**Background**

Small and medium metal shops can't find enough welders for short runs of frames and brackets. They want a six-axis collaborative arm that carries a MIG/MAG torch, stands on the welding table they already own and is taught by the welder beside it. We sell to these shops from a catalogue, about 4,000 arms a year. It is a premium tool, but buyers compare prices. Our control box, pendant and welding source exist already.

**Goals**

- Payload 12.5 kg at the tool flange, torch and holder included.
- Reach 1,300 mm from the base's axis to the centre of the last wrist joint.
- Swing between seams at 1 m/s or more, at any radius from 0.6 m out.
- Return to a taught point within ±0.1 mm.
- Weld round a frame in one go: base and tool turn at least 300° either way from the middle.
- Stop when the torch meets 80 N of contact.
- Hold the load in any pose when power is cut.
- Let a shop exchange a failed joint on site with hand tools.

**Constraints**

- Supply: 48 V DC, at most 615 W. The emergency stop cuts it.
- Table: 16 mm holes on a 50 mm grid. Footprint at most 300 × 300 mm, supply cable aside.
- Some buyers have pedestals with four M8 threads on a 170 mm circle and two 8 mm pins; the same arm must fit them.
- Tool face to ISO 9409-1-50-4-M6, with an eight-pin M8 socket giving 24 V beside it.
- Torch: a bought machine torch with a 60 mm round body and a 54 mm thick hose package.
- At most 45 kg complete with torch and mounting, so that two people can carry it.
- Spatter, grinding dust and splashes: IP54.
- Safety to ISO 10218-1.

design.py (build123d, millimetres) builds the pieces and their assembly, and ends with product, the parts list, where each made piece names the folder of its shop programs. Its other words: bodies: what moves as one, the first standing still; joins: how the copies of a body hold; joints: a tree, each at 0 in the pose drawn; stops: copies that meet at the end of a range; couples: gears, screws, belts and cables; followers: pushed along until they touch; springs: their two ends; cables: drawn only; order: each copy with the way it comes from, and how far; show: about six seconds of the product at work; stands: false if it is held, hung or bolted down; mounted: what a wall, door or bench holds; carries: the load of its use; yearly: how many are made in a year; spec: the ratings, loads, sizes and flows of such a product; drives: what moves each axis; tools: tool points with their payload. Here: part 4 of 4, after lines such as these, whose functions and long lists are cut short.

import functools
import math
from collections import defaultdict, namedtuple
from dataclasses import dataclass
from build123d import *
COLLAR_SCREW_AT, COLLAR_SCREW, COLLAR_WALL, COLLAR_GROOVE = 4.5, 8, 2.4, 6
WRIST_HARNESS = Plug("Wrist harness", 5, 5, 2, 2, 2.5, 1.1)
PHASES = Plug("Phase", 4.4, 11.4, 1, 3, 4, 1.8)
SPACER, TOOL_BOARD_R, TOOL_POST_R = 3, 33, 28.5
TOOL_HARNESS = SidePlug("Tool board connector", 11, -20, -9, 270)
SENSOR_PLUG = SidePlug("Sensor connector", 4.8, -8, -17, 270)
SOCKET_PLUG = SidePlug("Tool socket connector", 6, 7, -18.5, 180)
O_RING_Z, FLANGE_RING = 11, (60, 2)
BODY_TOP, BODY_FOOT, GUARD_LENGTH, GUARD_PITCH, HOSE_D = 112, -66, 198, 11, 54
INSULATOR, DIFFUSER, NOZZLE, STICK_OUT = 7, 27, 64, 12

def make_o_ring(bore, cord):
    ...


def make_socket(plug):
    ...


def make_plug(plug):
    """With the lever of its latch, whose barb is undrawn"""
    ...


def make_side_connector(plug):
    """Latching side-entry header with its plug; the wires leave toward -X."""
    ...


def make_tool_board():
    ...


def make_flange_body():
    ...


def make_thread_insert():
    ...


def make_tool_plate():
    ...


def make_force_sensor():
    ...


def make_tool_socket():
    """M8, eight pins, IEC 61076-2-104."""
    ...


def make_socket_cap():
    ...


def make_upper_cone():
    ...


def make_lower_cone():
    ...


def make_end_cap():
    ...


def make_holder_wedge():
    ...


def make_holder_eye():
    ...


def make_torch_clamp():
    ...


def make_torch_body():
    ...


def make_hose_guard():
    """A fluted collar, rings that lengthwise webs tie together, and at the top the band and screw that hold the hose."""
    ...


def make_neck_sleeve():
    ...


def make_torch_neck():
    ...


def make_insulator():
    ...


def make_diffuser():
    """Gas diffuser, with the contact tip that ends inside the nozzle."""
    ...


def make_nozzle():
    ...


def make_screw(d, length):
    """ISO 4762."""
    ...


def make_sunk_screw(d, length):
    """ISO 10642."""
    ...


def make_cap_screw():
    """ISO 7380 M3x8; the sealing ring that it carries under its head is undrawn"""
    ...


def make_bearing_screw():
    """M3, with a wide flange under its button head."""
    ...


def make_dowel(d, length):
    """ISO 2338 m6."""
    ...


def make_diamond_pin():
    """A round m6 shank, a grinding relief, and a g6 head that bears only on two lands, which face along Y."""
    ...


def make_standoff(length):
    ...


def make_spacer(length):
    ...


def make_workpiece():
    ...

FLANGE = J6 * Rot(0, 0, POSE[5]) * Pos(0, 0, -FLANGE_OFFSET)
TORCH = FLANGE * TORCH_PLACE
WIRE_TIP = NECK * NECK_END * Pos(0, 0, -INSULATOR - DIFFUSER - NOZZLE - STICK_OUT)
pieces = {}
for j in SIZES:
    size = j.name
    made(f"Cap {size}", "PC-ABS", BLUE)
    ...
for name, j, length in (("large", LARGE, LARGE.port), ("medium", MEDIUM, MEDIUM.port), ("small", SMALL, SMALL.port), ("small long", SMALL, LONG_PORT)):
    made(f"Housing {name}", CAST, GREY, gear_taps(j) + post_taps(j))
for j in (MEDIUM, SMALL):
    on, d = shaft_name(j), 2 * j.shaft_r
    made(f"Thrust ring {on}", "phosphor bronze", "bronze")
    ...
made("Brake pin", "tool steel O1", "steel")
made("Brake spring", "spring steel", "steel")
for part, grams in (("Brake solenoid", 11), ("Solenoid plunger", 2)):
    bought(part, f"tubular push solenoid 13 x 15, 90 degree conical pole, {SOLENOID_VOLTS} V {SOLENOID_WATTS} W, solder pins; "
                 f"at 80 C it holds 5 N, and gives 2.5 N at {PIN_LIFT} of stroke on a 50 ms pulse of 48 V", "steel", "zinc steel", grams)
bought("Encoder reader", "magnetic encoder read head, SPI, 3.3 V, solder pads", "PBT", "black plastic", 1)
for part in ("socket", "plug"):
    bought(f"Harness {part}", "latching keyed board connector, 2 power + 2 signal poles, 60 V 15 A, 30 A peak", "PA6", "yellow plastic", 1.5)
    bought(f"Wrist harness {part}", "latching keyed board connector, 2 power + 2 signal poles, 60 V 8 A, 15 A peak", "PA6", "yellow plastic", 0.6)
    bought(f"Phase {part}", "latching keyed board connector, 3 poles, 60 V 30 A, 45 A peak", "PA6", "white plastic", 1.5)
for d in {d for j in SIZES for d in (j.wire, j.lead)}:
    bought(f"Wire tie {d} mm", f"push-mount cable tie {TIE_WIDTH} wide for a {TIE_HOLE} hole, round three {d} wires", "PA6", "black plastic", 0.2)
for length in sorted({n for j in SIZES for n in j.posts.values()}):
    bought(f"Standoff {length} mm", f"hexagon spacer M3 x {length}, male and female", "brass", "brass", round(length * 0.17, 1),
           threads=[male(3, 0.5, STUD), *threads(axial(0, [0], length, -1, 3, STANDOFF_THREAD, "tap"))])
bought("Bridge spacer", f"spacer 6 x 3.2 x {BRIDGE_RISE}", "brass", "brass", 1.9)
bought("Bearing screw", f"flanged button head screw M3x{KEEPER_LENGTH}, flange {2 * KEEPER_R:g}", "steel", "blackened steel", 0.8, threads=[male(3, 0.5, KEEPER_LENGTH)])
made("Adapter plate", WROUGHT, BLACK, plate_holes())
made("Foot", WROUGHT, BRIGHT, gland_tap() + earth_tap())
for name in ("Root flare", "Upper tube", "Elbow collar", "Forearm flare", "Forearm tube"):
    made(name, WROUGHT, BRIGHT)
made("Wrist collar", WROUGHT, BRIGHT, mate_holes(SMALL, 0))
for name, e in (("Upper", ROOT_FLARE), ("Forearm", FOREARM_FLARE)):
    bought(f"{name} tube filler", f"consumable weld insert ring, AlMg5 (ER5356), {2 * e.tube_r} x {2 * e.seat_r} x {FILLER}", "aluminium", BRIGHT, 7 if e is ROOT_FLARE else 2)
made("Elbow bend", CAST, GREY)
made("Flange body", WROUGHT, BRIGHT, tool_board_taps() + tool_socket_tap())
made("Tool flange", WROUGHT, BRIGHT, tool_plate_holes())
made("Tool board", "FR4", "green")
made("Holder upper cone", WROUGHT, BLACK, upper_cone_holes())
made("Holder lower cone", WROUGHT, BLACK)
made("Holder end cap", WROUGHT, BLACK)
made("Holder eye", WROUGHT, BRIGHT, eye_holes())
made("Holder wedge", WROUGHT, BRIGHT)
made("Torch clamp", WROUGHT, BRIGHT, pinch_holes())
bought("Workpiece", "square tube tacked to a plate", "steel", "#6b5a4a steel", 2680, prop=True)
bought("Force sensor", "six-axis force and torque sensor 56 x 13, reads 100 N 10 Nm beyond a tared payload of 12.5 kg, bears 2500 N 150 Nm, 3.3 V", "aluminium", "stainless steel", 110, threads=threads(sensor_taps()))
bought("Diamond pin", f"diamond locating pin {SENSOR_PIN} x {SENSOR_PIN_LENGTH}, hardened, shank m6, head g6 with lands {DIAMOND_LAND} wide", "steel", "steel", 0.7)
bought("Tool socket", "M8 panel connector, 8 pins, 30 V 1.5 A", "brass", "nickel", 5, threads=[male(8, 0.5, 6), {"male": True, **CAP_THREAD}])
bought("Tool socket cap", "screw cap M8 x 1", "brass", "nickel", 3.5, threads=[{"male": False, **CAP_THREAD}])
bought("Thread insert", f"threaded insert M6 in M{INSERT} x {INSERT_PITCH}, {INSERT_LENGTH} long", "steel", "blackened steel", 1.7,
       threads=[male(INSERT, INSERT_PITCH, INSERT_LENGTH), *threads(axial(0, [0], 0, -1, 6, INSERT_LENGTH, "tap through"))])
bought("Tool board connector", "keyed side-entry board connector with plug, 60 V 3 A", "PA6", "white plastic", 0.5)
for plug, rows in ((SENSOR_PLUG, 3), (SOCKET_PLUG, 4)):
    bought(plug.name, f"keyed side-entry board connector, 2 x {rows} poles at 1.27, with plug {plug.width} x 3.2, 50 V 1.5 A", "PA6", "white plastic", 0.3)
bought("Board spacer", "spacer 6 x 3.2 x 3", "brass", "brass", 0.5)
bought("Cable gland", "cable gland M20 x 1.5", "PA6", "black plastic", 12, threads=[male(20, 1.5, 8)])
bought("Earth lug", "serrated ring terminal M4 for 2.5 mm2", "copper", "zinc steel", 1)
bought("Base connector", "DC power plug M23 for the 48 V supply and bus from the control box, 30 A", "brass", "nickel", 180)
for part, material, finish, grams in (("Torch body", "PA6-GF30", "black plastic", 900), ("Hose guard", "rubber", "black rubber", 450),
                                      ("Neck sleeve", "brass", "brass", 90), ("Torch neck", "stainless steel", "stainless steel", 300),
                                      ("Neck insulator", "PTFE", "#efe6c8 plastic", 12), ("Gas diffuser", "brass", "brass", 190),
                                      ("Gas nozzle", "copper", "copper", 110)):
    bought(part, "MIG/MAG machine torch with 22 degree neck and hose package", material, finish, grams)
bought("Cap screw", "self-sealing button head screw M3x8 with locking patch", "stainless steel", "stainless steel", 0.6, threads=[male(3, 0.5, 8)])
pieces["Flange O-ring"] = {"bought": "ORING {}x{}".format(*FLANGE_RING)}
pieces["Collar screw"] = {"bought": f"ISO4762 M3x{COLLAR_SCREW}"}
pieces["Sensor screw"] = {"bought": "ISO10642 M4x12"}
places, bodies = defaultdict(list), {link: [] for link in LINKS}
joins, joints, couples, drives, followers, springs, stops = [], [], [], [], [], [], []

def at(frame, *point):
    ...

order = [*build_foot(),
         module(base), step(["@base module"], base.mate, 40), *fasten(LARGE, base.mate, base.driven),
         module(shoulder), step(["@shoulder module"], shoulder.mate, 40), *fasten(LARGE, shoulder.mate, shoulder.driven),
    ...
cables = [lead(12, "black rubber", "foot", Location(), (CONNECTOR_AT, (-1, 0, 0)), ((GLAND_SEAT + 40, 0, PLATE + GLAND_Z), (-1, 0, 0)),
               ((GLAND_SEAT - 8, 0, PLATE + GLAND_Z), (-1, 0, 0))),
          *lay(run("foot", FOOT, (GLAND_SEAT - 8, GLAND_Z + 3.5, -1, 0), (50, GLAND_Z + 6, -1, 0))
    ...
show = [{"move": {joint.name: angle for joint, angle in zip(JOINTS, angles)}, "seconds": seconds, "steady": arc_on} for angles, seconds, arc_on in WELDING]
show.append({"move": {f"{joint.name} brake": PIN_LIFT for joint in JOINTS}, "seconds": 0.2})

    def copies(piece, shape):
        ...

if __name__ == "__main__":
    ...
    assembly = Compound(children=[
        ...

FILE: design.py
        *copies("Wrist harness socket", make_socket(WRIST_HARNESS)),  # Wrist harness socket
        *copies("Wrist harness plug", make_plug(WRIST_HARNESS)),  # Wrist harness plug
        *copies("Phase socket", make_socket(PHASES)),  # Phase socket
        *copies("Phase plug", make_plug(PHASES)),  # Phase plug
        *copies("Flange body", make_flange_body()),  # Flange body
        *copies("Tool flange", make_tool_plate()),  # Tool flange
        *copies("Flange O-ring", make_o_ring(*FLANGE_RING)),  # Flange O-ring
        *copies("Force sensor", make_force_sensor()),  # Force sensor
        *copies("Tool board", make_tool_board()),  # Tool board
        *copies("Tool board connector", make_side_connector(TOOL_HARNESS)),  # Tool board connector
        *copies("Sensor connector", make_side_connector(SENSOR_PLUG)),  # Sensor connector
        *copies("Tool socket connector", make_side_connector(SOCKET_PLUG)),  # Tool socket connector
        *copies("Board spacer", make_spacer(SPACER)),  # Board spacer
        *copies("Tool socket", make_tool_socket()),  # Tool socket
        *copies("Tool socket cap", make_socket_cap()),  # Tool socket cap
        *copies("Thread insert", make_thread_insert()),  # Thread insert
        *copies("Holder upper cone", make_upper_cone()),  # Holder upper cone
        *copies("Holder lower cone", make_lower_cone()),  # Holder lower cone
        *copies("Holder eye", make_holder_eye()),  # Holder eye
        *copies("Holder end cap", make_end_cap()),  # Holder end cap
        *copies("Holder wedge", make_holder_wedge()),  # Holder wedge
        *copies("Torch clamp", make_torch_clamp()),  # Torch clamp
        *copies("Torch body", make_torch_body()),  # Torch body
        *copies("Hose guard", make_hose_guard()),  # Hose guard
        *copies("Neck sleeve", make_neck_sleeve()),  # Neck sleeve
        *copies("Torch neck", make_torch_neck()),  # Torch neck
        *copies("Neck insulator", make_insulator()),  # Neck insulator
        *copies("Gas diffuser", make_diffuser()),  # Gas diffuser
        *copies("Gas nozzle", make_nozzle()),  # Gas nozzle
        *copies("Workpiece", make_workpiece()),  # Workpiece
        *copies("Cap screw", make_cap_screw()),  # Cap screw
        *copies("Collar screw", make_screw(3, COLLAR_SCREW)),  # Collar screw
        *copies("Sensor screw", make_sunk_screw(4, 12)),  # Sensor screw
        *copies("Bearing screw", make_bearing_screw()),  # Bearing screw
        *copies("Standoff 32 mm", make_standoff(32)),  # Standoff 32 mm
        *copies("Standoff 35 mm", make_standoff(35)),  # Standoff 35 mm
        *copies("Standoff 40 mm", make_standoff(40)),  # Standoff 40 mm
        *copies("Standoff 55 mm", make_standoff(55)),  # Standoff 55 mm
        *copies("Standoff 60 mm", make_standoff(60)),  # Standoff 60 mm
        *copies("Standoff 65 mm", make_standoff(65)),  # Standoff 65 mm
        *copies("Screw M3x6", make_screw(3, 6)),  # Screw M3x6
        *copies("Screw M3x10", make_screw(3, 10)),  # Screw M3x10
        *copies("Screw M3x12", make_screw(3, 12)),  # Screw M3x12
        *copies("Screw M3x18", make_screw(3, 18)),  # Screw M3x18
        *copies("Screw M3x25", make_screw(3, 25)),  # Screw M3x25
        *copies("Screw M4x6", make_screw(4, 6)),  # Screw M4x6
        *copies("Screw M4x12", make_screw(4, 12)),  # Screw M4x12
        *copies("Screw M4x16", make_screw(4, 16)),  # Screw M4x16
        *copies("Screw M4x30", make_screw(4, 30)),  # Screw M4x30
        *copies("Screw M5x16", make_screw(5, 16)),  # Screw M5x16
        *copies("Screw M5x35", make_screw(5, 35)),  # Screw M5x35
        *copies("Screw M6x20", make_screw(6, 20)),  # Screw M6x20
        *copies("Screw M8x30", make_screw(8, 30)),  # Screw M8x30
        *copies("Screw M8x50", make_screw(8, 50)),  # Screw M8x50
        *copies("Screw M10x100", make_screw(10, 100)),  # Screw M10x100
        *copies("Dowel 2.5x6", make_dowel(2.5, 6)),  # Dowel 2.5x6
        *copies("Dowel 3x6", make_dowel(3, 6)),  # Dowel 3x6
        *copies("Dowel 3x8", make_dowel(3, 8)),  # Dowel 3x8
        *copies("Dowel 4x8", make_dowel(4, 8)),  # Dowel 4x8
        *copies("Diamond pin", make_diamond_pin()),  # Diamond pin
        *copies("Dowel 4x10", make_dowel(4, 10)),  # Dowel 4x10
        *copies("Dowel 6x12", make_dowel(6, 12)),  # Dowel 6x12
        *copies("Dowel 8x16", make_dowel(8, 16)),  # Dowel 8x16
    ])

product = {
    "name": "Collaborative welding robot arm",
    "yearly": 4000,
    "pieces": pieces,
    "bodies": bodies,
    "joins": joins,
    "joints": joints,
    "couples": couples,
    "drives": drives,
    "stops": stops,
    "followers": followers,
    "springs": springs,
    "tools": [{"on": "Tool flange-1", "at": at(FLANGE, 0, 0, 0), "payload_kg": 12.5}],
    # 48 V rail: from the control box, which fuses it, through the base connector; 13 A at most (615 W); red and black wires from board to board.
    # 12 V rail (gate drivers, 0.1 A): made from 48 V on each drive board. 24 V tool rail, 0.6 A: made on the tool board. 3.3 V (logic, 0.1 A): from these.
    # Earth: the green and yellow core of the base cable, on its own screw in the foot. Nothing in the arm is above 48 V.
    # Motors: each on the three-phase bridge of its own drive board, by the blue, green and yellow leads; peak 35 A large, 25 A medium, 13 A small
    # (25, 18 and 9 A rms, in 2.5, 1.5 and 0.75 mm2). Through gears of 75% that is 451, 208 and 108 Nm, which the drives limit to the gears' repeated peak.
    # Brakes: each solenoid is soldered to its drive board, behind two MOSFETs in series; the controller's pulls it in with 48 V (0.67 A) for 50 ms and then chops it to 12 V.
    # Encoders: three read heads are soldered to each drive board: the motor's and one of the output's on the controller's SPI, the third on the monitor's.
    # Second safety channel: each drive board's monitor has its own regulator, read head and bus port, reads two phase currents, and checks the controller.
    # Either can set the brake and stop the bridge alone: the monitor by the second MOSFET and by cutting the gate drivers' 12 V.
    # Force sensor and M8 tool socket: grey leads to the tool board. Bus: RS-485, the white pair from board to board, terminated on the tool board.
    # Stop button: on the pendant; the drives slow the arm, the control box cuts the 48 V rail, and the springs raise all six brake pins.
    # Torch: welding current, wire and gas by the overhead hose, its keys by the lead beside it; its plastic body keeps that current off the arm.
    "cables": cables,
    "order": order,
    "show": show,
    "carries": [{"on": ["Tool flange-1"], "newtons": 123}],
    "stands": False,
    "mounted": ["Adapter plate-1", "Workpiece-1"],  # by the welding table's own bolts and clamps, which are left out with it
    "spec": {"grams": 40500, "volts": 48, "watts": 615, "ip": 54, "mates": [["Tool flange-1", "PCD 50"], ["Foot-1", "PCD 170"]],
             "flows": [{"of": "argon", "bar": 0.1, "in": at(TORCH, 0, 0, BODY_TOP + GUARD_LENGTH - 30), "out": at(WIRE_TIP, 8, 0, STICK_OUT + 20), "bore": 2}]},
}
